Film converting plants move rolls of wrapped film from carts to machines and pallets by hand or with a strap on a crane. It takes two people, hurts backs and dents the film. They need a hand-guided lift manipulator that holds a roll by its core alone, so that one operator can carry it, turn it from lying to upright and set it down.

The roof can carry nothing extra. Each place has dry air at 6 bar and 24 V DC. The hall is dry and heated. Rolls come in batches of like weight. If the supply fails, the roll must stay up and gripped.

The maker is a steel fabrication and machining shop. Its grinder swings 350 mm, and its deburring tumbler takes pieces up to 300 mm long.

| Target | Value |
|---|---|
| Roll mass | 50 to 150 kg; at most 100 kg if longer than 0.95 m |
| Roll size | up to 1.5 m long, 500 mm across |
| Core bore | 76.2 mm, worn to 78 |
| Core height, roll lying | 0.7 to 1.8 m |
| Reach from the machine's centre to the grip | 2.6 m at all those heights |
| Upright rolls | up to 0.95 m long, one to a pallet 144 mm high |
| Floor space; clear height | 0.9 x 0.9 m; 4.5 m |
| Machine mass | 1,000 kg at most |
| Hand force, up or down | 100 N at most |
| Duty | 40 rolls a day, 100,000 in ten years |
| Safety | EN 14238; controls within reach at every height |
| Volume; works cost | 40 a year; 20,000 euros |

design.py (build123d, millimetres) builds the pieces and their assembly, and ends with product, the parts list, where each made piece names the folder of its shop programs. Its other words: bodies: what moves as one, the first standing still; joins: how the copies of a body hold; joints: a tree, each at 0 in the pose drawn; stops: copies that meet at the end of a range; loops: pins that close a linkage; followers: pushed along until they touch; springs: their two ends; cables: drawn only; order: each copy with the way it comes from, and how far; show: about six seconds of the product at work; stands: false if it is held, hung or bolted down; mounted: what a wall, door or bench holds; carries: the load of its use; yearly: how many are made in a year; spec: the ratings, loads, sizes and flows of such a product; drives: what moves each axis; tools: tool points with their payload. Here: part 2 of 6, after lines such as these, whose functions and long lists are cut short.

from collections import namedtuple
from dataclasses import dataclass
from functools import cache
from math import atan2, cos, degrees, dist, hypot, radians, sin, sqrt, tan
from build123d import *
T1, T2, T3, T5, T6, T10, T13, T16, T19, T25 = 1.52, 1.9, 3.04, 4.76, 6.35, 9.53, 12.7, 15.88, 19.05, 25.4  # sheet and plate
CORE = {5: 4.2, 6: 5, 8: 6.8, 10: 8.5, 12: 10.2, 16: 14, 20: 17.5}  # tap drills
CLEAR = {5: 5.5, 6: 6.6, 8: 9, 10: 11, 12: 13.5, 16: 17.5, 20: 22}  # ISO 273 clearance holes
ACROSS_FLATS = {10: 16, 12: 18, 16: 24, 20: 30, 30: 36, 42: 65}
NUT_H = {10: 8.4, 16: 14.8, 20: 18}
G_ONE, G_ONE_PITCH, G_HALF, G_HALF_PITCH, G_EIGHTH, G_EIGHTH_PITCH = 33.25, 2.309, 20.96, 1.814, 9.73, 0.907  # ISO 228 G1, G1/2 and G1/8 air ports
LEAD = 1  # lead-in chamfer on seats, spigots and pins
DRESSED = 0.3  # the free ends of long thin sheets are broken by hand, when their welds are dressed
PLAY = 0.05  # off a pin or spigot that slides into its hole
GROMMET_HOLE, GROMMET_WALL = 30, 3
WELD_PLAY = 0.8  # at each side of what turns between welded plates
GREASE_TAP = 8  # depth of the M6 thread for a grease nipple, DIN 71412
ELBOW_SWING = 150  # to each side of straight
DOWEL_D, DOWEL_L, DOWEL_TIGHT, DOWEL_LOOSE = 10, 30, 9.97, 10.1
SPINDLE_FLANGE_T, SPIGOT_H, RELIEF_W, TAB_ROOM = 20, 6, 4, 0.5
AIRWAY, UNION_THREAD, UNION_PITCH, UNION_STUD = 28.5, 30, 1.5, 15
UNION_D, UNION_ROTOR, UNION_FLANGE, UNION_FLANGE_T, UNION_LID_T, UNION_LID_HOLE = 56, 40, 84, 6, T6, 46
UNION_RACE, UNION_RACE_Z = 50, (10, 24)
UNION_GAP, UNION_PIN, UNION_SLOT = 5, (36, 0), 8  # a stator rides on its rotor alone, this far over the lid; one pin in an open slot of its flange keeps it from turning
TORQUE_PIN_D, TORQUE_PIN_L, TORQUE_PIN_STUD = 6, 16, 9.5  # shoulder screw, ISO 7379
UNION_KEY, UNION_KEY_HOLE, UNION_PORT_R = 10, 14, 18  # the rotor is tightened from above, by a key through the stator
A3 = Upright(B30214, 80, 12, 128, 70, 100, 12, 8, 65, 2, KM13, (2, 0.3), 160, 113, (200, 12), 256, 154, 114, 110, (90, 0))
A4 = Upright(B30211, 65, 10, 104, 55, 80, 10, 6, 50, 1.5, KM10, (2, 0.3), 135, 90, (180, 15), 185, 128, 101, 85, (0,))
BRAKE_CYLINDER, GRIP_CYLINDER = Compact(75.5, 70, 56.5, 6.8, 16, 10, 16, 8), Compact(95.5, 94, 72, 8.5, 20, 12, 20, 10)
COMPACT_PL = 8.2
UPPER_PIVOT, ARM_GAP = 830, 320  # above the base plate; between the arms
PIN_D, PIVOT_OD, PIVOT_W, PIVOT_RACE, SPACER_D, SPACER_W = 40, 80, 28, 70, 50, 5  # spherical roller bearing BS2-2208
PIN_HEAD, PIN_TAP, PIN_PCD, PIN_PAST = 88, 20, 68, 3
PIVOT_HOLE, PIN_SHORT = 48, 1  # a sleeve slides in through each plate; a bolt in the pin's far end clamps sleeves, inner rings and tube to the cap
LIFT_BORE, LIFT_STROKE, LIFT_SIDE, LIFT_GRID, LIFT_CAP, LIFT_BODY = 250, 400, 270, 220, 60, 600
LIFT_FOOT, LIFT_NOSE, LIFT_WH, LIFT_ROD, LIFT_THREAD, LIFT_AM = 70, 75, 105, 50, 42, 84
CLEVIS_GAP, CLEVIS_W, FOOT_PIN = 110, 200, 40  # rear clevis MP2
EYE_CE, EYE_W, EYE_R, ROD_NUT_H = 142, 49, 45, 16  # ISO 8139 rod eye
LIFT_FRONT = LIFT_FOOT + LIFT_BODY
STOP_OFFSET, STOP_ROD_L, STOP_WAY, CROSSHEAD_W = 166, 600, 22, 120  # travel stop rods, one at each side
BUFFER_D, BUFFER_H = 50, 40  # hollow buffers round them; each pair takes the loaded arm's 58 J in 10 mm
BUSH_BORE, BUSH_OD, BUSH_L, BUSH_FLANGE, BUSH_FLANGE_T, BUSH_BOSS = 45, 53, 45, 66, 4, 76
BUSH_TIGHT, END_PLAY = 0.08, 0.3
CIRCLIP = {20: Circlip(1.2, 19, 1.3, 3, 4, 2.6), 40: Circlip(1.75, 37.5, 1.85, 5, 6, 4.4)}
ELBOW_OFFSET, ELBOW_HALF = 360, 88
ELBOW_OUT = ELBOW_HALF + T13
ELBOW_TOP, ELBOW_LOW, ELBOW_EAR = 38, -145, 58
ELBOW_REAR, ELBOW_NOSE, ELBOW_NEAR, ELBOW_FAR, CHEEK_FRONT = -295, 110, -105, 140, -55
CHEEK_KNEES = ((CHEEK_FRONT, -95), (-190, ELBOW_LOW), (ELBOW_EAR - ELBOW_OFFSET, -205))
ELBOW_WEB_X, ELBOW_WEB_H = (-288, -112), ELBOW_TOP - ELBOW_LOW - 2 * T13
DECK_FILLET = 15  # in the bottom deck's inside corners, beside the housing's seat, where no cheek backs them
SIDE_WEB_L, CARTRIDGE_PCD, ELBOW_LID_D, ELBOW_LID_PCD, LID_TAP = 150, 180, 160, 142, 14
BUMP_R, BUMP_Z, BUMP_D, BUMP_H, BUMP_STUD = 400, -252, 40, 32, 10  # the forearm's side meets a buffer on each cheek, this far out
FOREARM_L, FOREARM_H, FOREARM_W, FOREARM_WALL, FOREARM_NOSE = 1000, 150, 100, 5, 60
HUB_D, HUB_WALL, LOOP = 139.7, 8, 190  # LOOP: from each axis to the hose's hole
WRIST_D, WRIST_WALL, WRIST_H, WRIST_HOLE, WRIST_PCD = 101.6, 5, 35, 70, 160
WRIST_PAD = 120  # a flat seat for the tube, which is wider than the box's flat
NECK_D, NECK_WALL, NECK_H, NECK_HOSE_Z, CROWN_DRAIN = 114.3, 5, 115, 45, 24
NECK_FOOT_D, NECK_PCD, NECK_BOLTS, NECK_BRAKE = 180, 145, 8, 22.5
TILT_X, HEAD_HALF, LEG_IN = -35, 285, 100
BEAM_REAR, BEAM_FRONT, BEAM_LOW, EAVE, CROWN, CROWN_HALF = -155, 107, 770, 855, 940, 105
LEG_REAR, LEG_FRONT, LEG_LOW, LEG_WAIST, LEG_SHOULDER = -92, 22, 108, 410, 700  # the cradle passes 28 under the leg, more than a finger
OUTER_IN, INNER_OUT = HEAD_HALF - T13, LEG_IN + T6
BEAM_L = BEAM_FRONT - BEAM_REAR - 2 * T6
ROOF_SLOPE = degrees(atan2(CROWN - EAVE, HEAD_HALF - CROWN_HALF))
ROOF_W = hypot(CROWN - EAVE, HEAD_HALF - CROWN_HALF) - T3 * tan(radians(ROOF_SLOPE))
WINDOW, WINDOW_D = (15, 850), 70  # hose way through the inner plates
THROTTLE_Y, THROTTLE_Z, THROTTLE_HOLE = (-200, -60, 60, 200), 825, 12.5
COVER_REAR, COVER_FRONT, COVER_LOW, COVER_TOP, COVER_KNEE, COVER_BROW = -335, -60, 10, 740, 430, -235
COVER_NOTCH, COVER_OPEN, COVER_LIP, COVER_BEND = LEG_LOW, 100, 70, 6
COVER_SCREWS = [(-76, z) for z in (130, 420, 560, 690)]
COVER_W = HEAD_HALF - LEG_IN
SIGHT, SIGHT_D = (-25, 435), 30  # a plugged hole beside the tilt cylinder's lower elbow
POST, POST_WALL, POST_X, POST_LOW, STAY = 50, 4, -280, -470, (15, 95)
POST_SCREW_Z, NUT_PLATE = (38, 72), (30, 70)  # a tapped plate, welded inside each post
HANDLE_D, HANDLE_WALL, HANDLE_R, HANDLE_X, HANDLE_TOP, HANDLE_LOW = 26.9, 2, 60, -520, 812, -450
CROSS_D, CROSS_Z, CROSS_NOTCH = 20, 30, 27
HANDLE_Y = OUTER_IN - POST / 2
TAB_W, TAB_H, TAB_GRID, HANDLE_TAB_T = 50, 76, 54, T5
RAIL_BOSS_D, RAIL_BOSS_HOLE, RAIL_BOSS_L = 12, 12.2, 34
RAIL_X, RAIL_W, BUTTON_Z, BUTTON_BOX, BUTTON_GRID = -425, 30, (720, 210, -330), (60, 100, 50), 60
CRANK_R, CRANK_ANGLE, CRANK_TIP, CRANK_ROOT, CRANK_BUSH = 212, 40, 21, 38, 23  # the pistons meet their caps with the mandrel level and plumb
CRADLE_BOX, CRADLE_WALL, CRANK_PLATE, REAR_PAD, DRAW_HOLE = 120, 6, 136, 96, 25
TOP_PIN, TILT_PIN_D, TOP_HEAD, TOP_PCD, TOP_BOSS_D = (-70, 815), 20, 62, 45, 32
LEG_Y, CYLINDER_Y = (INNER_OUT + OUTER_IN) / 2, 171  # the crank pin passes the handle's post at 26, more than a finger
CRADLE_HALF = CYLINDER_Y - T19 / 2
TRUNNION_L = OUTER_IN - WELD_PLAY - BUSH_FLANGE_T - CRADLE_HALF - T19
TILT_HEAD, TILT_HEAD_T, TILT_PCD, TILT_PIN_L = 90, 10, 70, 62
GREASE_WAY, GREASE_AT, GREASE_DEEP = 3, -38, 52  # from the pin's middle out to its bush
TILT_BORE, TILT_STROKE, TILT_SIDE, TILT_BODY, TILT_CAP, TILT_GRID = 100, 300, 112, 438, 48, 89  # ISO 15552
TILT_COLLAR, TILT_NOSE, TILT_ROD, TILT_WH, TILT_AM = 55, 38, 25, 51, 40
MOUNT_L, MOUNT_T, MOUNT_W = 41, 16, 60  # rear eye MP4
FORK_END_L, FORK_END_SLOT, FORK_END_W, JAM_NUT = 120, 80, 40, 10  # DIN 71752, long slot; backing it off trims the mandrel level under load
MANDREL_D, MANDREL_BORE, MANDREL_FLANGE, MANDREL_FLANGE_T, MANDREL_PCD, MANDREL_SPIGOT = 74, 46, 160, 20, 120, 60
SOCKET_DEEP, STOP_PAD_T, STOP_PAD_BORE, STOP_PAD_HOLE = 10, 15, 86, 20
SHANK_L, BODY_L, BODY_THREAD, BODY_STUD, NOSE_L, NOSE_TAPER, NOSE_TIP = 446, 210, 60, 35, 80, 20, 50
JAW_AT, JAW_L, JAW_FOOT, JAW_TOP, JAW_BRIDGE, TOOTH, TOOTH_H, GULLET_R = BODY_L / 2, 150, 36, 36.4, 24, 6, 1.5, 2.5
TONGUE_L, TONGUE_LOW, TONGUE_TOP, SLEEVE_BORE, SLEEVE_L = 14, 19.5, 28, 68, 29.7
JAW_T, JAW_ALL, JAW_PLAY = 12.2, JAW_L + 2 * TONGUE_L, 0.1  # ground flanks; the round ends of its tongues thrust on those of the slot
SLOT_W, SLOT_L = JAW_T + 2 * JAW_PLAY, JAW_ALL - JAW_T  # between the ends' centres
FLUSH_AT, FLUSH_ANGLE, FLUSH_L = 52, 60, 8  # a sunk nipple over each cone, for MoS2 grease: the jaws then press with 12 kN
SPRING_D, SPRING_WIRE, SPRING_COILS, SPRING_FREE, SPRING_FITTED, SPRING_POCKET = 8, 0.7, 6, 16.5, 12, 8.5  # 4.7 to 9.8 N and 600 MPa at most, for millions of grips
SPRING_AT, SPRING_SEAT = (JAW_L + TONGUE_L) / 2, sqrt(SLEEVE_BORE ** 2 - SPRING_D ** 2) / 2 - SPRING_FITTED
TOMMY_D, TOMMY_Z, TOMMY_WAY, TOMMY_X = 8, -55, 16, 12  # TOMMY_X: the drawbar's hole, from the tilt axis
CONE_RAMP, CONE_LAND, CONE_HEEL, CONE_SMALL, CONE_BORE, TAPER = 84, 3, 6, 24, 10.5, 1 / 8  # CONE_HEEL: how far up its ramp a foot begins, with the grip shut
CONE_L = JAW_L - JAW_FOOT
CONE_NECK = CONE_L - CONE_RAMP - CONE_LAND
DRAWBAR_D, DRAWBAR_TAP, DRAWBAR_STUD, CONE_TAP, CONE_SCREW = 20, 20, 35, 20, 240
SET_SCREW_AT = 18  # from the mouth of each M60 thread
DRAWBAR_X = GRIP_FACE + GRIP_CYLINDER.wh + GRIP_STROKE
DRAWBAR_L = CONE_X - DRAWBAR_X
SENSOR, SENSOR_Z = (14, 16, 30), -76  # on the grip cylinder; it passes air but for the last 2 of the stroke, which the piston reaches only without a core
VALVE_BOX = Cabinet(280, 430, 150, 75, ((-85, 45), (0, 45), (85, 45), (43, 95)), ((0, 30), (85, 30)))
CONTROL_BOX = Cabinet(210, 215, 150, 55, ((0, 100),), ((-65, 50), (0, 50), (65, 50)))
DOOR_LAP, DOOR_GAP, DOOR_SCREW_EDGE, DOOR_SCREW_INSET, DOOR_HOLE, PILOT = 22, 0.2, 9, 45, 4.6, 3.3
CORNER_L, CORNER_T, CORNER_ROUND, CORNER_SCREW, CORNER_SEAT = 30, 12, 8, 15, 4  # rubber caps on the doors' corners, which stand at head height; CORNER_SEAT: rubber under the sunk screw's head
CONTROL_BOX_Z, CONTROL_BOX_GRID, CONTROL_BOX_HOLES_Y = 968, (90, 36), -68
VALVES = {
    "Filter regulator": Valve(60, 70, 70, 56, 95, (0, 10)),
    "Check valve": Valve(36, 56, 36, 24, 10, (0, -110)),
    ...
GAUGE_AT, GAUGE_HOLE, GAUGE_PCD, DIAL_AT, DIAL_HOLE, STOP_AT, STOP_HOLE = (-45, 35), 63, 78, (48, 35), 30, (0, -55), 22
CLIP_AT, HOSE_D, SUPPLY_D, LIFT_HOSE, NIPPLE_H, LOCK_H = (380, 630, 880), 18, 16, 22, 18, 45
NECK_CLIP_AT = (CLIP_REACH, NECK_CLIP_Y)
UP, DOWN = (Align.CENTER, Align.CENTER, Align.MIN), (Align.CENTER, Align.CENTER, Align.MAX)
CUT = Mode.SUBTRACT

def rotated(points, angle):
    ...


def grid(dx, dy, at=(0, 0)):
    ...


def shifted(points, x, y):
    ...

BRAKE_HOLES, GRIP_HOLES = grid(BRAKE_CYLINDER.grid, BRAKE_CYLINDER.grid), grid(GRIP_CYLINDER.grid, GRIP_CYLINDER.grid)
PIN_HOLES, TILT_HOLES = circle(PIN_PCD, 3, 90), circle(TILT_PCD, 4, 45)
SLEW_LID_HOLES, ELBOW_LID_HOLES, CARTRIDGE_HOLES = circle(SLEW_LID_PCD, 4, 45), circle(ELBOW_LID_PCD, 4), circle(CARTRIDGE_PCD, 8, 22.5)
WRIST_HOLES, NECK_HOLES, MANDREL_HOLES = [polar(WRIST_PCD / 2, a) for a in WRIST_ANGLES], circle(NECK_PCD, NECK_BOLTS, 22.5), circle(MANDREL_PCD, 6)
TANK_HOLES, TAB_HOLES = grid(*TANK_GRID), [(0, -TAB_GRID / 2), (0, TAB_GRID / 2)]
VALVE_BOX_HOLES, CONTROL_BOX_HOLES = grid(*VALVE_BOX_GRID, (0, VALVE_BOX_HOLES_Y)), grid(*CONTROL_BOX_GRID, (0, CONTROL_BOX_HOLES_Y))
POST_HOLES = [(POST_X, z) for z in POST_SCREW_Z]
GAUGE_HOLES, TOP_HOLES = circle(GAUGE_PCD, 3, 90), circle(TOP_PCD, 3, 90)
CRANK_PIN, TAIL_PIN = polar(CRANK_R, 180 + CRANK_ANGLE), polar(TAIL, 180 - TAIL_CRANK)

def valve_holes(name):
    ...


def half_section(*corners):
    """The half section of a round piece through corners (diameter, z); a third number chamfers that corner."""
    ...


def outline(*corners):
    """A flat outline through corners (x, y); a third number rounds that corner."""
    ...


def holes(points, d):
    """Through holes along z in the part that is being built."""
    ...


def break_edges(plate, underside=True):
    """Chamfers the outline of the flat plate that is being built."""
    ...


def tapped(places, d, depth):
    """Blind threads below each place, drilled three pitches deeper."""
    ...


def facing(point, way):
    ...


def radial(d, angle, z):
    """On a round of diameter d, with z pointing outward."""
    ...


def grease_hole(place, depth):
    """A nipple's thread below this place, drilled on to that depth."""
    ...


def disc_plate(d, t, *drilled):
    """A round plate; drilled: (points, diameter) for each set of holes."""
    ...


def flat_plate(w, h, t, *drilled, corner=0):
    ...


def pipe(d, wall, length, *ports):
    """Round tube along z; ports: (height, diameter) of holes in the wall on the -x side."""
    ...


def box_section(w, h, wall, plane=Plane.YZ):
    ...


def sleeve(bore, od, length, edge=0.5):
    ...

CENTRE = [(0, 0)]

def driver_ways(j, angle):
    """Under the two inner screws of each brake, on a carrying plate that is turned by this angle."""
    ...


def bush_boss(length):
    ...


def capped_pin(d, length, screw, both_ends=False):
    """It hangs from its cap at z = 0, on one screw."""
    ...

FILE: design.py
def make_stop_guide():
    half, inner, end = LIFT_SIDE / 2, LIFT_GRID / 2 - 28, STOP_OFFSET + 26
    with BuildPart() as guide:
        extrude(outline((inner, -half, 8), (half, -half, 8), (end, -30, 15), (end, 30, 15), (half, half, 8), (inner, half, 8)), amount=T16)
        holes([(LIFT_GRID / 2, k * LIFT_GRID / 2) for k in (-1, 1)], CLEAR[20])
        holes([(STOP_OFFSET, 0)], STOP_WAY)
    return guide.part


def make_stop_collar():
    return disc_plate(BUFFER_D, T13, (CENTRE, 16))


# ================================================================ elbow head, about the elbow's axis
ELBOW_PIVOTS = [(-ELBOW_OFFSET, 0), (-ELBOW_OFFSET, -ARM_GAP)]
BUMP_LEAN = 180 - ELBOW_SWING
(BUMP_X, BUMP_Y), = rotated([(BUMP_R, FOREARM_W / 2 + BUMP_H)], ELBOW_SWING)  # the foot of the buffer on the +y cheek
BUMP_SEAT = Pos(0, 0, BUMP_Y - ELBOW_OUT) * Rot(0, BUMP_LEAN, 0)  # on its lug


def make_elbow_cheek():
    rear, front = -ELBOW_OFFSET - ELBOW_EAR, -ELBOW_OFFSET + ELBOW_EAR
    with BuildPart() as cheek:
        with BuildSketch():
            add(outline((rear, -ARM_GAP), (front, -ARM_GAP), *[(*knee, 25) for knee in CHEEK_KNEES[::-1]], (CHEEK_FRONT, ELBOW_EAR, 25), (rear, ELBOW_EAR, 25)))
            with Locations(ELBOW_PIVOTS[1]):
                Circle(ELBOW_EAR)
        extrude(amount=T13)
        break_edges(cheek)
        holes(ELBOW_PIVOTS, PIVOT_HOLE)
        holes([p for x, y in ELBOW_PIVOTS for p in shifted(PIN_HOLES, x, y)], 8)
    return cheek.part


def elbow_deck(*drilled, root=0):
    step = CHEEK_FRONT + 2
    near, far = [(step, y, root) if root else (step, y) for y in (-ELBOW_HALF, ELBOW_HALF)]
    with BuildPart() as deck:
        extrude(outline((ELBOW_REAR, -ELBOW_HALF), near, (step, ELBOW_NEAR), (ELBOW_NOSE, ELBOW_NEAR, 90), (ELBOW_NOSE, ELBOW_FAR, 6),
                        (step, ELBOW_FAR, 6), far, (ELBOW_REAR, ELBOW_HALF)), amount=T13)
        break_edges(deck)
        holes(CENTRE, A3.od)
        for points, size in drilled:
            holes(points, size)
    return deck.part


def make_elbow_top():
    return elbow_deck((CARTRIDGE_HOLES, 10))


def make_elbow_bottom():
    return elbow_deck(root=DECK_FILLET)


def make_elbow_web():
    return flat_plate(2 * ELBOW_HALF, ELBOW_WEB_H, T6, (CENTRE, 60))


def make_elbow_side():
    return flat_plate(SIDE_WEB_L, ELBOW_WEB_H, T6)


def make_buffer_lug():
    """Square bar on a cheek at z = 0, mitred to face the forearm at the end of its swing."""
    with BuildPart() as lug:
        Box(BUMP_D, BUMP_D, 2 * BUMP_D, align=UP)
        split(bisect_by=Plane(BUMP_SEAT), keep=Keep.BOTTOM)
        tapped([BUMP_SEAT], 8, BUMP_STUD + 3)
    return lug.part


# ================================================================ forearm and neck
FOREARM_START = sqrt((HUB_D / 2) ** 2 - (FOREARM_W / 2 - FOREARM_WALL) ** 2)


def make_forearm():
    with BuildPart() as box:
        extrude(box_section(FOREARM_W, FOREARM_H, FOREARM_WALL, Plane.YZ.offset(FOREARM_START)), amount=FOREARM_L + FOREARM_NOSE - FOREARM_START)
        Cylinder(HUB_D / 2, FOREARM_H, mode=CUT)
        for x, side, size in ((LOOP, DOWN, GROMMET_HOLE), (FOREARM_L, DOWN, WRIST_HOLE), (FOREARM_L - LOOP, UP, GROMMET_HOLE), (FOREARM_L, UP, GROMMET_HOLE)):
            with Locations((x, 0)):
                Cylinder(size / 2, FOREARM_H, align=side, mode=CUT)
    return box.part


def make_hub():
    return pipe(HUB_D, HUB_WALL, FOREARM_H)


def make_forearm_cap():
    return flat_plate(FOREARM_W, FOREARM_H, T5, corner=2 * FOREARM_WALL)


def make_wrist_pad():
    return disc_plate(WRIST_PAD, T10, (CENTRE, WRIST_HOLE))


def make_wrist_tube():
    return pipe(WRIST_D, WRIST_WALL, WRIST_H - T10)


def make_wrist_flange():
    return disc_plate(A4.rim[0], T13, (CENTRE, WRIST_D - 2 * WRIST_WALL), (WRIST_HOLES, CLEAR[10]))


def make_neck_tube():
    return pipe(NECK_D, NECK_WALL, NECK_H, (NECK_HOSE_Z, GROMMET_HOLE))


def make_neck_foot():
    return disc_plate(NECK_FOOT_D, T13, (CENTRE, NECK_D - 2 * NECK_WALL), (NECK_HOLES, 12), (driver_ways(A4, NECK_BRAKE), CLEAR[10]))


# ================================================================ head
BEAM_IN = (BEAM_REAR + T6, BEAM_FRONT - T6)  # between the gables
GABLE_WAY = (60, 800)  # hose way in the rear gable
GABLE_HOLES = [p for k in (-1, 1) for p in shifted(TAB_HOLES, k * HANDLE_Y, HANDLE_TOP)] + shifted(CONTROL_BOX_HOLES, 0, CONTROL_BOX_Z)


def make_crown():
    with BuildPart() as crown:
        with Locations((sum(BEAM_IN) / 2, 0)):
            Box(BEAM_L, 2 * CROWN_HALF, T13, align=UP)
        holes(NECK_HOLES, CLEAR[12])
        holes(CENTRE, CROWN_DRAIN)
        holes(driver_ways(A4, NECK_BRAKE), CLEAR[10])
    return crown.part


def gable(*drilled):
    with BuildPart() as plate:
        with BuildSketch():
            Polygon((-HEAD_HALF, BEAM_LOW), (HEAD_HALF, BEAM_LOW), (HEAD_HALF, EAVE), (CROWN_HALF, CROWN), (-CROWN_HALF, CROWN), (-HEAD_HALF, EAVE), align=None)
        extrude(amount=T6)
        break_edges(plate)
        for points, size in drilled:
            holes(points, size)
    return plate.part


def make_front_gable():
    return gable(([(y, THROTTLE_Z) for y in THROTTLE_Y], THROTTLE_HOLE))


def make_rear_gable():
    return gable((GABLE_HOLES, 6), ([GABLE_WAY], GROMMET_HOLE))


def make_roof():
    return flat_plate(BEAM_L, ROOF_W, T3)


def make_outer_plate():
    top, stay_end = EAVE - T3 * cos(radians(ROOF_SLOPE)), POST_X - POST / 2 - 5
    with BuildPart() as plate:
        with BuildSketch():
            add(outline((LEG_FRONT, 0), (LEG_FRONT, LEG_WAIST), (BEAM_IN[1], BEAM_LOW), (BEAM_IN[1], top), (BEAM_IN[0], top), (BEAM_IN[0], BEAM_LOW), (LEG_REAR, LEG_SHOULDER),
                        (LEG_REAR, STAY[1], 20), (stay_end, STAY[1], 6), (stay_end, STAY[0], 6), (LEG_REAR, STAY[0], 8), (LEG_REAR, 0)))
            with Locations((TILT_X, 0)):
                Circle(LEG_FRONT - TILT_X)
        extrude(amount=T13)
        break_edges(plate)
        holes([(TILT_X, 0)], BUSH_BORE)
        holes(shifted(TILT_HOLES, TILT_X, 0), 8)
        holes([TOP_PIN], TILT_PIN_D)
        holes(shifted(TOP_HOLES, *TOP_PIN) + COVER_SCREWS, 6)
        holes([SIGHT], SIGHT_D)
        holes(POST_HOLES, CLEAR[8])
    return plate.part


def make_inner_plate():
    top = CROWN - T13
    with BuildPart() as plate:
        extrude(outline((LEG_REAR, LEG_LOW, 6), (LEG_FRONT, LEG_LOW), (LEG_FRONT, BEAM_LOW, 8), (BEAM_IN[1], BEAM_LOW), (BEAM_IN[1], top), (BEAM_IN[0], top),
                        (BEAM_IN[0], BEAM_LOW), (LEG_REAR, LEG_SHOULDER)), amount=T6)
        break_edges(plate)
        holes([TOP_PIN], TILT_PIN_D)
        holes([WINDOW], WINDOW_D)
        holes(COVER_SCREWS, 6)
    return plate.part


def make_leg_front():
    with BuildPart() as plate:
        add(flat_plate(OUTER_IN - INNER_OUT, BEAM_LOW - LEG_LOW, T3))
        chamfer(plate.edges().filter_by(Axis.X), DRESSED)
    return plate.part


COVER_CREST = (COVER_REAR + 34, (COVER_KNEE + COVER_TOP) / 2 + 20)
COVER_LINE = [(COVER_REAR, COVER_OPEN), (COVER_REAR, COVER_KNEE), COVER_CREST, (COVER_BROW, COVER_TOP), (COVER_BROW + COVER_LIP, COVER_TOP)]


def make_cover_side():
    with BuildPart() as side:
        extrude(outline((COVER_FRONT, COVER_LOW), (COVER_FRONT, COVER_TOP, 8), *[(*p, COVER_BEND + T2) for p in COVER_LINE[3:0:-1]], (COVER_REAR, COVER_LOW, 8)), amount=T2)
        holes([(TILT_X, 0)], 2 * COVER_NOTCH)
        break_edges(side)
        holes(COVER_SCREWS, CLEAR[6])
        holes(POST_HOLES, CLEAR[8])
    return side.part


def make_cover_back():
    """A strip folded to the sides' rear edge."""
    with BuildPart() as back:
        with BuildSketch():
            with BuildLine():
                FilletPolyline(*COVER_LINE, radius=COVER_BEND + T2)
                offset(amount=T2, side=Side.RIGHT)
            make_face()
        extrude(amount=COVER_W)
        across = back.edges().filter_by(Axis.Z)
        chamfer(across.group_by(Axis.Y)[0] + across.group_by(Axis.X)[-1], DRESSED)
    return back.part


HANDLE_LINE = [(BEAM_REAR - HANDLE_TAB_T, HANDLE_TOP), (HANDLE_X, HANDLE_TOP), (HANDLE_X, HANDLE_LOW), (POST_X - POST / 2, HANDLE_LOW)]
HANDLE_HOLES = [(RAIL_X, HANDLE_TOP), (RAIL_X, HANDLE_LOW)]
RAIL_HOLES = [*HANDLE_HOLES, (RAIL_X, CROSS_Z)]
CROSS_SPAN, CROSS_BOSS = POST_X - POST / 2 - HANDLE_X, POST_X - POST / 2 - RAIL_X  # from the post's face
CROSS_L = CROSS_SPAN - sqrt((CROSS_NOTCH / 2) ** 2 - (CROSS_D / 2 - HANDLE_WALL) ** 2)


def make_handle():
    with BuildPart() as handle:
        with BuildLine() as path:
            FilletPolyline(*HANDLE_LINE, radius=HANDLE_R)
        with BuildSketch(Plane(HANDLE_LINE[0], z_dir=(-1, 0, 0))):
            Circle(HANDLE_D / 2)
            Circle(HANDLE_D / 2 - HANDLE_WALL, mode=CUT)
        sweep(path=path.line)
        holes(HANDLE_HOLES, RAIL_BOSS_HOLE)
    return handle.part


def make_rail_boss():
    with BuildPart() as boss:
        revolve(half_section((6, 0), (RAIL_BOSS_D, 0, 0.5), (RAIL_BOSS_D, RAIL_BOSS_L, 0.5), (6, RAIL_BOSS_L)), Axis.Z)
    return boss.part


def make_cross_bar():
    """Notched for the handle, which lies along x."""
    with BuildPart() as bar:
        add(pipe(CROSS_D, HANDLE_WALL, CROSS_L))
        for z, way, d in ((CROSS_SPAN, (1, 0, 0), CROSS_NOTCH), (CROSS_BOSS, (0, 1, 0), RAIL_BOSS_HOLE)):
            with Locations(facing((0, 0, z), way)):
                Cylinder(d / 2, 2 * CROSS_D, mode=CUT)
    return bar.part


def make_handle_tab():
    return flat_plate(TAB_W, TAB_H, HANDLE_TAB_T, (TAB_HOLES, CLEAR[6]), corner=6)


def make_post():
    """About the tilt axis's height; its screws come from +y or -y."""
    with BuildPart() as post:
        extrude(box_section(POST, POST, POST_WALL, Plane.XY.offset(POST_LOW)), amount=STAY[1] - POST_LOW)
        with Locations(*[facing((0, 0, z), (0, 1, 0)) for z in POST_SCREW_Z]):
            Cylinder(CLEAR[8] / 2, POST, mode=CUT)
    return post.part


NUT_PLATE_Z = sum(POST_SCREW_Z) / 2
NUT_PLATE_HOLES = [(0, z - NUT_PLATE_Z) for z in POST_SCREW_Z]


def make_nut_plate():
    return flat_plate(*NUT_PLATE, T10, (NUT_PLATE_HOLES, 8), corner=3)


def make_button_rail():
    with BuildPart() as rail:
        with BuildSketch():
            with Locations((0, (HANDLE_TOP + HANDLE_LOW) / 2)):
                SlotCenterToCenter(HANDLE_TOP - HANDLE_LOW, RAIL_W, rotation=90)
        extrude(amount=T6)
        break_edges(rail)
        holes(shifted(RAIL_HOLES, -RAIL_X, 0), CLEAR[6])
        holes([(0, z + k * BUTTON_GRID / 2) for z in BUTTON_Z for k in (-1, 1)], CLEAR[5])
    return rail.part


# ================================================================ boxes
def tray(w, h, d):
    """Sheet with four walls folded up, w x h outside, each bend of one thickness inside."""
    with BuildPart() as folded:
        for plane, span, width in ((Plane.XZ, w, h), (Plane.YZ, h, w)):
            with BuildSketch(plane) as channel:
                Rectangle(span, d, align=(Align.CENTER, Align.MIN))
                fillet(channel.vertices().group_by(Axis.Y)[0], 2 * T1)
                add(outline((T1 - span / 2, T1, T1), (span / 2 - T1, T1, T1), (span / 2 - T1, d), (T1 - span / 2, d)), mode=CUT)
            extrude(amount=width / 2 - 2 * T1, both=True)
    return folded.part


def door_screws(box):
    """(side, y) of the four screws that hold a door."""
    return [(i, j * (box.h / 2 - DOOR_SCREW_INSET)) for i in (-1, 1) for j in (-1, 1)]


def door_size(box):
    return box.w + 2 * (T1 + DOOR_GAP), box.h + 2 * (T1 + DOOR_GAP)


def door_screw_z(box):
    return box.d - DOOR_LAP + DOOR_SCREW_EDGE


def cabinet(box, mounts, screw, valves, *drilled):
    with BuildPart() as case:
        add(tray(box.w, box.h, box.d))
        holes(mounts, CLEAR[screw])
        holes([p for name in valves for p in valve_holes(name)], CLEAR[5])
        for points, size in drilled:
            holes(points, size)
        with Locations(*[facing((x, k * box.h / 2, z), (0, k, 0)) for k, ways in ((1, box.top), (-1, box.bottom)) for x, z in ways]):
            Cylinder(GROMMET_HOLE / 2, T1, align=DOWN, mode=CUT)
        with Locations(*[facing((k * box.w / 2, y, door_screw_z(box)), (k, 0, 0)) for k, y in door_screws(box)]):
            Cylinder(PILOT / 2, T1, align=DOWN, mode=CUT)
    return case.part


def door(box, *drilled):
    w, h = door_size(box)
    with BuildPart() as lid:
        add(tray(w, h, box.lid))
        with Locations(*[facing((k * w / 2, y, box.lid - DOOR_SCREW_EDGE), (k, 0, 0)) for k, y in door_screws(box)]):
            Cylinder(DOOR_HOLE / 2, T1, align=DOWN, mode=CUT)
        for points, size in drilled:
            holes(points, size)
        holes(grid(w - 2 * CORNER_SCREW, h - 2 * CORNER_SCREW), PILOT)
    return lid.part


TURRET_VALVES, HEAD_VALVES = list(VALVES)[:7], list(VALVES)[7:]


def make_valve_box():
    return cabinet(VALVE_BOX, VALVE_BOX_HOLES, 8, TURRET_VALVES)


def make_valve_box_door():
    return door(VALVE_BOX)


def make_control_box():
    return cabinet(CONTROL_BOX, CONTROL_BOX_HOLES, 6, HEAD_VALVES, ([NECK_CLIP_AT], PILOT))


CONTROL_DOOR_HOLES = ([GAUGE_AT], GAUGE_HOLE), (shifted(GAUGE_HOLES, *GAUGE_AT), PILOT), ([DIAL_AT], DIAL_HOLE + 0.5), ([STOP_AT], STOP_HOLE + 0.5)


def make_control_box_door():
    return door(CONTROL_BOX, *CONTROL_DOOR_HOLES)


# ================================================================ cradle
def make_cradle_beam():
    """Along x; the drawbar passes along z, and a tommy bar that holds it along y."""
    with BuildPart() as beam:
        extrude(box_section(CRADLE_BOX, CRADLE_BOX, CRADLE_WALL), amount=CRADLE_HALF, both=True)
        holes(CENTRE, DRAW_HOLE)
        with Locations((0, 0, TOMMY_X)):
            Cylinder(TOMMY_WAY / 2, CRADLE_BOX, rotation=(90, 0, 0), mode=CUT)
    return beam.part


def make_crank():
    with BuildPart() as crank:
        with BuildSketch():
            RectangleRounded(CRANK_PLATE, CRANK_PLATE, 20)
            with Locations(Rot(0, 0, 180 + CRANK_ANGLE)):
                Polygon((0, -CRANK_ROOT), (CRANK_R, -CRANK_TIP), (CRANK_R, CRANK_TIP), (0, CRANK_ROOT), align=None)
            with Locations(CRANK_PIN):
                Circle(CRANK_TIP)
        extrude(amount=T19)
        holes([CRANK_PIN], CRANK_BUSH)
        holes(CENTRE, BUSH_BORE + 3)
    return crank.part


def make_trunnion():
    return bush_boss(TRUNNION_L)


def make_front_pad():
    return disc_plate(MANDREL_FLANGE, T19, (CENTRE, MANDREL_SPIGOT), (MANDREL_HOLES, 12))


def make_rear_pad():
    return flat_plate(REAR_PAD, REAR_PAD, T19, (CENTRE, DRAW_HOLE), (GRIP_HOLES, 8), corner=6)


def make_tilt_pin():
    """Its head bears on z = 0, the journal points to -z."""
    d, end, floor = BUSH_BORE - PLAY, -TILT_PIN_L, TILT_HEAD_T - GREASE_DEEP
    with BuildPart() as pin:
        revolve(half_section((0, end), (d, end, 2 * LEAD), (d, 0), (TILT_HEAD, 0, 0.5), (TILT_HEAD, TILT_HEAD_T, LEAD), (CORE[6], TILT_HEAD_T), (CORE[6], floor), (0, floor - 1.5)), Axis.Z)
        holes(TILT_HOLES, CLEAR[8])
        grease_hole(Pos(0, 0, TILT_HEAD_T), GREASE_TAP)
        with Locations(radial(d, 180, GREASE_AT)):
            Cylinder(GREASE_WAY / 2, d / 2, align=DOWN, mode=CUT)
    return pin.part


def make_top_pin():
    return capped_pin(TILT_PIN_D, COVER_W + PIN_PAST, 8)


def make_top_cap():
    return disc_plate(TOP_HEAD, T6, (TOP_HOLES, CLEAR[6]), (CENTRE, CLEAR[8]))


TOP_BOSS_L, INNER_BOSS_L = (gap - MOUNT_W / 2 - WELD_PLAY for gap in (OUTER_IN - CYLINDER_Y, CYLINDER_Y - INNER_OUT))


def make_top_boss():
    return sleeve(TILT_PIN_D, TOP_BOSS_D, TOP_BOSS_L)


def make_inner_boss():
    return sleeve(TILT_PIN_D, TOP_BOSS_D, INNER_BOSS_L)


# ================================================================ mandrel
def make_mandrel_flange():
    floor = MANDREL_FLANGE_T - SOCKET_DEEP
    with BuildPart() as flange:
        revolve(half_section((MANDREL_BORE, -SPIGOT_H), (MANDREL_SPIGOT - PLAY, -SPIGOT_H, LEAD), (MANDREL_SPIGOT - PLAY, 0), (MANDREL_FLANGE, 0, 0.5),
                             (MANDREL_FLANGE, MANDREL_FLANGE_T, LEAD), (MANDREL_D + 0.3, MANDREL_FLANGE_T, LEAD), (MANDREL_D + 0.3, floor), (MANDREL_BORE, floor)), Axis.Z)
        holes(MANDREL_HOLES, CLEAR[12])
    return flange.part


def make_stop_pad():
    return disc_plate(MANDREL_FLANGE, STOP_PAD_T, (CENTRE, STOP_PAD_BORE), (MANDREL_HOLES, STOP_PAD_HOLE))


def socket(end):
    """An M60 x 2 thread in an end that faces +z, bored on past it."""
    depth = BODY_STUD + 3
    return (BODY_THREAD, end), (BODY_THREAD, end - depth), (BODY_THREAD - 2, end - depth), (BODY_THREAD - 2, end - depth - 6)


def set_screw_hole(z):
    """M6, through the wall of a socket, in the part that is being built."""
    with Locations(facing((MANDREL_D / 2, 0, z), (1, 0, 0))):
        Cylinder(3, MANDREL_D / 2, align=DOWN, mode=CUT)


def make_shank():
    inside = socket(SHANK_L)
    with BuildPart() as shank:
        revolve(half_section((MANDREL_BORE, 0), (MANDREL_D, 0), (MANDREL_D, SHANK_L, 0.5), *inside, (MANDREL_BORE, inside[-1][1])), Axis.Z)
        set_screw_hole(SHANK_L - SET_SCREW_AT)
    return shank.part

def make_jaw_body():
    seat, shoulder = SLEEVE_BORE - 0.1, SLEEVE_L + 0.1
    end = [(MANDREL_BORE, -BODY_STUD), (BODY_THREAD, -BODY_STUD, 1.5), (BODY_THREAD, -RELIEF_W), (BODY_THREAD - 3, -RELIEF_W), (BODY_THREAD - 3, 0),
           (seat, 0, 0.5), (seat, shoulder), (MANDREL_D, shoulder, 0.3)]
    with BuildPart() as body:
        revolve(half_section(*end, *[(d, BODY_L - z, *edge) for d, z, *edge in end[::-1]]), Axis.Z)
        for angle in (0, 120, 240):
            with BuildSketch(Plane.YZ.rotated((0, 0, angle))):
                with Locations((0, JAW_AT)):
                    SlotCenterToCenter(SLOT_L, SLOT_W, rotation=90)
            extrude(amount=MANDREL_D, mode=CUT)
        with Locations(*[radial(MANDREL_D, FLUSH_ANGLE, JAW_AT + k * FLUSH_AT) for k in (-1, 1)]):
            Cylinder(3, MANDREL_D / 2, align=DOWN, mode=CUT)
    return body.part


def make_jaw_sleeve():
    return sleeve(SLEEVE_BORE, MANDREL_D, SLEEVE_L, 0.3)


def make_nose():
    """Its mouth on z = 0, its tip toward -z."""
    inside = socket(0)
    with BuildPart() as nose:
        revolve(half_section((0, -NOSE_L), (NOSE_TIP, -NOSE_L), (MANDREL_D, NOSE_TAPER - NOSE_L), (MANDREL_D, 0, 0.5), *inside, (0, inside[-1][1])), Axis.Z)
        with Locations(facing((0, 0, TOMMY_Z), (1, 0, 0))):  # for a tommy bar
            Cylinder(TOMMY_D / 2, MANDREL_D, mode=CUT)
        set_screw_hole(-SET_SCREW_AT)
    return nose.part


def make_drawbar():
    with BuildPart() as bar:
        Cylinder(DRAWBAR_D / 2, DRAWBAR_L, align=UP)
        tapped([facing((0, 0, 0), (0, 0, -1))], GRIP_CYLINDER.tap, DRAWBAR_TAP)
        tapped([(0, 0, DRAWBAR_L)], 10, CONE_TAP)
        with Locations(facing((0, 0, TOMMY_X - DRAWBAR_X), (1, 0, 0))):  # for a tommy bar, through the cradle's beam
            Cylinder(TOMMY_D / 2, DRAWBAR_D, mode=CUT)
    return bar.part


def make_cone():
    big = CONE_SMALL + 2 * TAPER * CONE_RAMP
    with BuildPart() as cone:
        revolve(half_section((CONE_BORE, 0), (CONE_SMALL, 0, 0.5), (CONE_SMALL, CONE_NECK), (big, CONE_NECK + CONE_RAMP), (big, CONE_L, 0.5), (CONE_BORE, CONE_L)), Axis.Z)
    return cone.part


def jaw_feet():
    """Each foot's ramp as two points (x from the jaw's middle, height above the mandrel's axis), on the cones with the grip shut."""
    heel = CONE_SMALL / 2 + TAPER * CONE_HEEL
    return [((x, heel), (x + JAW_FOOT, heel + TAPER * JAW_FOOT)) for x in (-JAW_L / 2, JAW_L / 2 - JAW_FOOT)]


def jaw_outline(length):
    (a, b), (c, d) = jaw_feet()
    tongue = [(JAW_L / 2, TONGUE_LOW, 1), (length / 2, TONGUE_LOW), (length / 2, TONGUE_TOP), (JAW_L / 2, TONGUE_TOP, 1), (JAW_L / 2, JAW_TOP)]
    with BuildSketch() as flat:
        add(outline(a, b, (b[0], JAW_BRIDGE, 1), (c[0], JAW_BRIDGE, 1), c, d, *tongue, *[(-x, *rest) for x, *rest in tongue[::-1]]))
        with Locations((0, JAW_TOP - TOOTH_H + GULLET_R)), GridLocations(TOOTH, 0, JAW_L // TOOTH - 2, 1):
            Circle(GULLET_R, mode=CUT)
    return flat.sketch


def make_jaw():
    with BuildPart() as jaw:
        extrude(jaw_outline(JAW_ALL + 1), amount=JAW_T)
        with BuildSketch(Plane.XZ):
            with Locations((0, JAW_T / 2)):
                SlotCenterToCenter(SLOT_L, JAW_T)
        extrude(amount=-2 * JAW_TOP, mode=Mode.INTERSECT)
        with Locations(*[facing((k * SPRING_AT, SPRING_SEAT, JAW_T / 2), (0, 1, 0)) for k in (-1, 1)]):
            Cylinder(SPRING_POCKET / 2, TONGUE_TOP - SPRING_SEAT, align=UP, mode=CUT)
    return jaw.part


def make_jaw_spring():
    return pipe(SPRING_D, SPRING_WIRE, SPRING_FITTED)


# ================================================================ standard parts
def shank(d, length):
    return (0, -length), (d, -length, 0.6), (d, 0)


def hexagon(across, z=0.0):
    with BuildSketch(Plane.XY.offset(z)) as section:
        RegularPolygon(across / 2, 6, major_radius=False)
    return section.sketch


@cache
def cap_screw(d, length):  # ISO 4762
    head, key = {5: (8.5, 4), 6: (10, 5), 8: (13, 6), 10: (16, 8), 12: (18, 10), 16: (24, 14)}[d]
    with BuildPart() as screw:
        revolve(half_section(*shank(d, length), (head, 0), (head, d, 0.1 * d), (0, d)), Axis.Z)
        extrude(hexagon(key, 0.45 * d), amount=d, mode=CUT)
    return screw.part


@cache
def button_screw(d, length):  # ISO 7380
    head, key = {5: (9.5, 3), 6: (10.5, 4), 8: (14, 5)}[d]
    with BuildPart() as screw:
        revolve(half_section(*shank(d, length), (head, 0), (head, 0.15 * d), (0.8 * head, 0.38 * d), (0.47 * head, 0.55 * d), (0, 0.55 * d)), Axis.Z)
        extrude(hexagon(key, 0.2 * d), amount=d, mode=CUT)
    return screw.part


@cache
def sunk_screw(d, length):  # ISO 10642
    with BuildPart() as screw:
        revolve(half_section((0, -length), (d, -length, 0.6), (d, -0.62 * d), (2.24 * d, 0), (0, 0)), Axis.Z)
        extrude(hexagon(4, -0.44 * d), amount=d, mode=CUT)
    return screw.part


@cache
def hex_bolt(d, length):  # ISO 4017
    with BuildPart() as bolt:
        revolve(half_section(*shank(d, length), (0, 0)), Axis.Z)
        extrude(hexagon(ACROSS_FLATS[d]), amount=0.625 * d)
    return bolt.part


@cache
def tapping_screw():  # 4.2 x 9.5, pan head
    with BuildPart() as screw:
        revolve(half_section((0, -9.5), (0.8, -9.5), (4.2, -6.1), (4.2, 0), (8, 0), (8, 2), (5.2, 3.5), (0, 3.5)), Axis.Z)
        with Locations((0, 0, 3.5)):
            Box(4, 0.9, 3.8, mode=CUT)
            Box(0.9, 4, 3.8, mode=CUT)
    return screw.part


@cache
def nut(d, height=None):  # ISO 4032; with a height, ISO 4035
    with BuildPart() as piece:
        extrude(hexagon(ACROSS_FLATS[d]), amount=height or NUT_H[d])
        Hole(d / 2)
    return piece.part


def make_grease_nipple():  # DIN 71412 A, M6, with the ball that closes it
    with BuildPart() as nipple:
        revolve(half_section((2.5, -5.5), (6, -5.5, 0.6), (6, 3), (4.9, 4.4), (4.9, 5.8), (6.5, 6.8), (6.5, 7.9), (3.2, 10.5), (2, 10.5), (2, 10), (0, 10), (0, 3), (2.5, 3)), Axis.Z)
        with BuildSketch():
            RegularPolygon(3.5, 6, major_radius=False, rotation=30)
            Circle(1.25, mode=CUT)
        extrude(amount=3)
        with Locations((0, 0, 9.6)):
            Sphere(0.9)
    return nipple.part


def make_flush_nipple():  # cup type, M6, without a head
    with BuildPart() as nipple:
        revolve(half_section(*shank(6, FLUSH_L), (5, 0), (2, -1.5), (0, -1.5)), Axis.Z)
    return nipple.part


def make_set_screw():  # ISO 4026, M6 x 6
    with BuildPart() as screw:
        revolve(half_section(*shank(6, 6), (0, 0)), Axis.Z)
        extrude(hexagon(3), amount=-2.3, mode=CUT)
    return screw.part


@cache
def threaded_rod(d, length):
    with BuildPart() as rod:
        revolve(half_section(*shank(d, length), (0, 0)), Axis.Z)
    return rod.part


def make_dowel():  # ISO 2338
    with BuildPart() as pin:
        revolve(half_section((0, 0), (DOWEL_D, 0, 1), (DOWEL_D, DOWEL_L, 1), (0, DOWEL_L)), Axis.Z)
    return pin.part


def clip_seat(grip):
    """From a clevis pin's middle to its circlip."""
    return grip / 2 + END_PLAY


def clevis_pin(d, grip):
    """About its middle, with a DIN 471 groove at each end."""
    clip, size, inner = CIRCLIP[d], d - PLAY, clip_seat(grip)
    outer = inner + clip.slot
    half = [(size, inner), (clip.groove, inner), (clip.groove, outer), (size, outer), (size, outer + clip.edge, LEAD), (0, outer + clip.edge)]
    with BuildPart() as pin:
        revolve(half_section(*[(c[0], -c[1], *c[2:]) for c in half[::-1]], *half), Axis.Z)
    return pin.part


@cache
def circlip(d):  # DIN 471
    clip = CIRCLIP[d]
    inner, gap = clip.groove / 2, 1.3 * clip.width
    with BuildPart() as ring:
        with BuildSketch():
            with Locations((0, 0.2 * clip.width)):
                Circle(inner + 0.8 * clip.width)
            with Locations((0, -0.6 * inner)):
                Rectangle(gap + 2 * clip.lug, inner + clip.lug, align=(Align.CENTER, Align.MAX))
            Circle(inner + clip.lug, mode=Mode.INTERSECT)
            Circle(inner, mode=CUT)
            Rectangle(gap, inner + 2 * clip.lug, align=(Align.CENTER, Align.MAX), mode=CUT)
        extrude(amount=clip.t)
    return ring.part


def cup(b):
    """A taper roller bearing's outer ring, its back on z = 0."""
    slope = 2 * tan(radians(b.angle))
    with BuildPart() as ring:
        revolve(half_section((0.08 - b.apex * slope, 0), (b.od, 0, 1.5), (b.od, b.cw), (0.08 + (b.cw - b.apex) * slope, b.cw)), Axis.Z)
    return ring.part


def cone_ring(b):
    """Its inner ring with the rollers, its back on z = t."""
    half = radians(b.angle - b.lean)
    slope, long = tan(radians(b.lean) - half), 0.68 * b.b
    low, high = b.t - 0.87 * b.b, b.t - 0.19 * b.b
    d_low, d_high = (2 * (z - b.apex) * slope + 0.1 for z in (low, high))
    with BuildPart() as ring:
        revolve(half_section((b.bore, b.t - b.b), (d_low + 0.24 * b.roller, b.t - b.b), (d_low + 0.24 * b.roller, low), (d_low, low), (d_high, high),
                             (d_high + 0.7 * b.roller, high), (d_high + 0.7 * b.roller, b.t), (b.bore, b.t, 2)), Axis.Z)
        with Locations(*[Rot(0, 0, 360 * k / b.count) * Pos(0, 0, b.apex) * Rot(0, b.lean, 0) * Pos(0, 0, b.s) for k in range(b.count)]):
            Cone((b.s - long / 2) * tan(half), (b.s + long / 2) * tan(half), long)
    return ring.part


def lip_seal(j):  # DIN 3760, its air side on z = 0
    d, od, w = j.collar, j.bearing.od, j.seal_w
    with BuildPart() as seal:
        revolve(half_section((d + 0.44 * w, 0), (od, 0, 0.1 * w), (od, w, 0.1 * w), (od - 6, w), (od - 6, 0.28 * w), (d + 0.7 * w, 0.28 * w),
                             (d + 0.7 * w, 0.95 * w), (d + 0.46 * w, 0.95 * w), (d, 0.72 * w), (d + 0.41 * w, 0.28 * w)), Axis.Z)
    return seal.part


def slotted_nut(j):  # DIN 981
    with BuildPart() as ring:
        revolve(half_section((j.thread, 0), (j.nut.d, 0, 2), (j.nut.d, j.nut.h, 1), (j.thread, j.nut.h)), Axis.Z)
        with PolarLocations(j.nut.d / 2, 4):
            Box(2 * j.nut.slot_deep, j.nut.slot, j.nut.h, align=UP, mode=CUT)
    return ring.part


def tab_washer(j):  # DIN 5406: one tab in the keyway, one bent into a slot of the nut
    with BuildPart() as washer:
        add(disc_plate(j.nut.d, j.nut.t, (CENTRE, j.thread + 0.2)))
        with Locations((j.thread / 2, 0)):
            Box(2 * j.nut.tab_deep, j.nut.tab - 0.2, j.nut.t, align=UP)
        with Locations((j.nut.t - j.nut.d / 2, 0)):
            Box(j.nut.t, j.nut.slot - 0.4, 7, align=UP)
    return washer.part


def pivot_ring(outer):
    """Either side of the spherical raceway, which also holds the arm along its pin; the inner one is drawn with its rollers and seals."""
    with BuildPart() as ring:
        add(sleeve(PIN_D, PIVOT_OD, PIVOT_W, LEAD))
        with Locations((0, 0, PIVOT_W / 2)):
            Sphere(PIVOT_RACE / 2 + 0.1, mode=CUT) if outer else Sphere(PIVOT_RACE / 2, mode=Mode.INTERSECT)
    return ring.part


def union_rotor(lid, h):
    """Screwed into a spindle's top at z = 0; lid: from there to the lid's upper face; h: the stator's height."""
    low, high, top = (lid + UNION_GAP + z for z in (*UNION_RACE_Z, h - 12))
    with BuildPart() as rotor:
        revolve(half_section((25, -UNION_STUD), (UNION_THREAD, -UNION_STUD, 1), (UNION_THREAD, 0), (UNION_ROTOR, 0), (UNION_ROTOR, low), (UNION_RACE, low), (UNION_RACE, high),
                             (UNION_ROTOR, high), (UNION_ROTOR, top), (0, top), (0, -5), (25, -5)), Axis.Z)
        extrude(hexagon(UNION_KEY, top), amount=-UNION_KEY, mode=CUT)
    return rotor.part


def union_stator(h):
    bore, race, low, high = UNION_ROTOR + 0.1, UNION_RACE + 0.1, UNION_RACE_Z[0] - 0.1, UNION_RACE_Z[1] + 0.1
    with BuildPart() as stator:
        revolve(half_section((bore, 0), (UNION_FLANGE, 0), (UNION_FLANGE, UNION_FLANGE_T), (UNION_D, UNION_FLANGE_T), (UNION_D, h, 2), (0, h), (0, h - 11.9), (bore, h - 11.9),
                             (bore, high), (race, high), (race, low), (bore, low)), Axis.Z)
        with BuildSketch():
            with Locations((UNION_FLANGE / 2, 0)):
                SlotCenterToCenter(UNION_FLANGE - 2 * UNION_PIN[0] + 2, UNION_SLOT)
        extrude(amount=UNION_FLANGE_T, mode=CUT)
        holes(CENTRE, UNION_KEY_HOLE)
    return stator.part


def make_torque_pin():
    """Its shoulder stands on z = 0."""
    top = TORQUE_PIN_L + 4.5
    with BuildPart() as pin:
        revolve(half_section((0, -TORQUE_PIN_STUD), (5, -TORQUE_PIN_STUD, 0.5), (5, -2.4), (3.9, -2.4), (3.9, 0), (TORQUE_PIN_D, 0), (TORQUE_PIN_D, TORQUE_PIN_L),
                             (10, TORQUE_PIN_L), (10, top, 0.5), (0, top)), Axis.Z)
        extrude(hexagon(3, top), amount=-2.5, mode=CUT)
    return pin.part


def compact_body(c):
    """Its front face on z = 0, the rod comes out upward, the ports face -y."""
    with BuildPart() as body:
        with BuildSketch():
            RectangleRounded(c.side, c.side, 0.1 * c.side)
            with Locations((-c.side / 2, 0), (c.side / 2, 0)):
                Rectangle(6, 5.2, mode=CUT)  # sensor grooves
        extrude(amount=-c.length)
        holes(grid(c.grid, c.grid), c.thru)
        Cylinder(c.rod / 2 + 0.1, c.length - 2 * COMPACT_PL, align=DOWN, mode=CUT)
        with Locations(*[facing((0, -c.side / 2, z), (0, -1, 0)) for z in (-COMPACT_PL, COMPACT_PL - c.length)]):
            Cylinder(G_EIGHTH / 2, 7.5, align=DOWN, mode=CUT)
    return body.part


def compact_rod(c):
    """Its shoulder on z = 0."""
    with BuildPart() as rod:
        Cylinder(c.rod / 2, c.length + c.wh - 2 * COMPACT_PL - 0.5, align=DOWN)
        Cylinder(c.tap / 2, c.deep, align=DOWN, mode=CUT)
        with GridLocations(c.rod, 0, 2, 1):
            Box(3, c.rod, c.wh - 2, align=DOWN, mode=CUT)  # spanner flats
    return rod.part


def make_roll_sensor():
    """On a compact cylinder's side at x = 0, its foot in the groove."""
    with BuildPart() as sensor:
        Box(*SENSOR, align=(Align.MIN, Align.CENTER, Align.CENTER))
        Box(5.6, 5, SENSOR[2])
    return sensor.part


LIFT_PORTS = (LIFT_FOOT + LIFT_CAP / 2, LIFT_FRONT - LIFT_CAP / 2)


def make_lift_frame():
    """Rear clevis, end caps and tie rods, about the foot pin, which lies along x."""
    with BuildPart() as frame:
        for z in (LIFT_FOOT, LIFT_FRONT - LIFT_CAP):
            with BuildSketch(Plane.XY.offset(z)):
                RectangleRounded(LIFT_SIDE, LIFT_SIDE, 22)
            extrude(amount=LIFT_CAP)
        with BuildSketch(Plane.XY.offset(LIFT_FOOT + LIFT_CAP)):
            with Locations(*grid(LIFT_GRID, LIFT_GRID)):
                Circle(10)
        extrude(amount=LIFT_BODY - 2 * LIFT_CAP)
        with BuildSketch(Plane.YZ):
            Polygon((-EYE_R, 0), (EYE_R, 0), (LIFT_FOOT, LIFT_FOOT), (-LIFT_FOOT, LIFT_FOOT), align=None)
            Circle(EYE_R)
            Circle(FOOT_PIN / 2, mode=CUT)
        extrude(amount=CLEVIS_W / 2, both=True)
        Box(CLEVIS_GAP, LIFT_SIDE, 2 * LIFT_FOOT, mode=CUT)
        with Locations((0, 0, LIFT_FRONT)):
            Cylinder(45, LIFT_NOSE, align=UP)
        with Locations((0, 0, LIFT_FRONT - LIFT_CAP)):
            Cylinder(LIFT_ROD / 2 + 0.1, LIFT_CAP + LIFT_NOSE, align=UP, mode=CUT)
        with Locations(*[(x, y, LIFT_FRONT) for x, y in grid(LIFT_GRID, LIFT_GRID)]):
            Cylinder(10, 28, align=DOWN, mode=CUT)
        with Locations(*[facing((0, LIFT_SIDE / 2, z), (0, 1, 0)) for z in LIFT_PORTS]):
            Cylinder(G_ONE / 2, 18, align=DOWN, mode=CUT)
    return frame.part


def make_lift_barrel():
    return pipe(LIFT_BORE + 12, 6, LIFT_BODY - 2 * LIFT_CAP)


def make_lift_rod():
    """Piston and rod, the shoulder on z = 0."""
    heel = LIFT_CAP - LIFT_BODY - LIFT_WH + 0.5
    crown = heel + LIFT_BODY - 2 * LIFT_CAP - LIFT_STROKE - 1
    with BuildPart() as rod:
        revolve(half_section((0, heel), (LIFT_BORE - 0.2, heel, 2), (LIFT_BORE - 0.2, crown, 2), (LIFT_ROD, crown), (LIFT_ROD, 0, 1), (LIFT_THREAD, 0), (LIFT_THREAD, LIFT_AM, 1.5), (0, LIFT_AM)), Axis.Z)
    return rod.part


def make_rod_eye():
    """About its bore, which lies along x."""
    with BuildPart() as eye:
        revolve(half_section((LIFT_THREAD, -EYE_CE), (65, -EYE_CE), (65, 25 - EYE_CE), (55, 30 - EYE_CE), (55, -50), (30, -30), (0, -30), (0, 60 - EYE_CE), (LIFT_THREAD, 60 - EYE_CE)), Axis.Z)
        with Locations(Rot(0, 90, 0)):
            Cylinder(EYE_R, 33)
            Cylinder(26, EYE_W)
            Cylinder(PIN_D / 2, EYE_W, mode=CUT)
    return eye.part


TILT_PORTS = (-TILT_CAP / 2, TILT_CAP / 2 - TILT_BODY)


def make_tilt_body():
    """Its front face on z = 0, the ports face +y."""
    with BuildPart() as body:
        for z, side, height in ((0, TILT_SIDE, TILT_CAP), (-TILT_CAP, TILT_SIDE - 3, TILT_BODY - 2 * TILT_CAP), (TILT_CAP - TILT_BODY, TILT_SIDE, TILT_CAP)):
            with BuildSketch(Plane.XY.offset(z)):
                RectangleRounded(side, side, 0.1 * TILT_SIDE)
            extrude(amount=-height)
        Cylinder(TILT_COLLAR / 2, TILT_NOSE, align=UP)
        with Locations((0, 0, -TILT_BODY)):
            Cylinder(TILT_COLLAR / 2, 4, align=DOWN)
            with GridLocations(TILT_GRID, TILT_GRID, 2, 2):
                Cylinder(5, 16, align=UP, mode=CUT)
        with Locations((0, 0, -TILT_CAP)):
            Cylinder(TILT_BORE / 2, TILT_BODY - 2 * TILT_CAP, align=DOWN, mode=CUT)
            Cylinder(TILT_ROD / 2 + 0.1, TILT_CAP + TILT_NOSE, align=UP, mode=CUT)
        with Locations(*[facing((0, TILT_SIDE / 2, z), (0, 1, 0)) for z in TILT_PORTS]):
            Cylinder(G_HALF / 2, 10, align=DOWN, mode=CUT)
    return body.part


def make_tilt_rod():
    """Piston and rod, the shoulder on z = 0."""
    heel = TILT_CAP - TILT_BODY - TILT_WH + 0.1
    crown = heel + TILT_BODY - 2 * TILT_CAP - TILT_STROKE - 0.2
    with BuildPart() as rod:
        revolve(half_section((0, heel), (TILT_BORE - 0.2, heel), (TILT_BORE - 0.2, crown), (TILT_ROD, crown), (TILT_ROD, 0), (20, 0), (20, TILT_AM, 1), (0, TILT_AM)), Axis.Z)
    return rod.part


def make_rear_eye():
    """About its bore, which lies along x."""
    with BuildPart() as mount:
        with BuildSketch(Plane.XY.offset(MOUNT_L)):
            RectangleRounded(TILT_SIDE, TILT_SIDE, 0.1 * TILT_SIDE)
        extrude(amount=-MOUNT_T)
        with BuildSketch(Plane.YZ):
            Rectangle(42, MOUNT_L - MOUNT_T, align=(Align.CENTER, Align.MIN))
            Circle(21)
            Circle(TILT_PIN_D / 2, mode=CUT)
        extrude(amount=MOUNT_W / 2, both=True)
        holes(grid(TILT_GRID, TILT_GRID), CLEAR[10])
        with Locations((0, 0, MOUNT_L)):
            Cylinder(TILT_COLLAR / 2 + 0.1, 5, align=DOWN, mode=CUT)
    return mount.part


def make_fork_end():
    """About its pin, which lies along x."""
    with BuildPart() as clevis:
        with BuildSketch(Plane.YZ):
            Rectangle(FORK_END_W, FORK_END_SLOT + 12, align=(Align.CENTER, Align.MAX))
            Circle(FORK_END_W / 2)
            Circle(TILT_PIN_D / 2, mode=CUT)
        extrude(amount=FORK_END_W / 2, both=True)
        with Locations((0, 0, -FORK_END_L)):
            Cylinder(17, FORK_END_L - FORK_END_SLOT, align=UP)
            Cylinder(10, FORK_END_L - FORK_END_SLOT, align=UP, mode=CUT)
        Box(FORK_END_W / 2, FORK_END_W, 2 * FORK_END_SLOT, mode=CUT)
    return clevis.part


Fitting = namedtuple("Fitting", "thread pitch stud tube rise reach")  # an elbow; rise: above its port; reach: to its mouth
LIFT_FITTING, TILT_FITTING = Fitting(G_ONE, G_ONE_PITCH, 14, LIFT_HOSE, 26, 42), Fitting(G_HALF, G_HALF_PITCH, 8, 8, 15, 26)


def air_elbow(f):
    """Its thread below z = 0, its mouth toward +x."""
    collar, body = round(f.thread + 3), round(f.thread - 3)
    with BuildPart() as fitting:
        revolve(half_section((0, -f.stud), (f.thread, -f.stud, 1), (f.thread, 0), (collar, 0), (collar, 7), (body, 7), (body, f.rise + body / 2, 3), (0, f.rise + body / 2)), Axis.Z)
        with Locations(facing((f.reach, 0, f.rise), (1, 0, 0))):
            Cylinder(body / 2 - 0.5, f.reach, align=DOWN)
            Cylinder(f.tube / 2, 14, align=DOWN, mode=CUT)
    return fitting.part
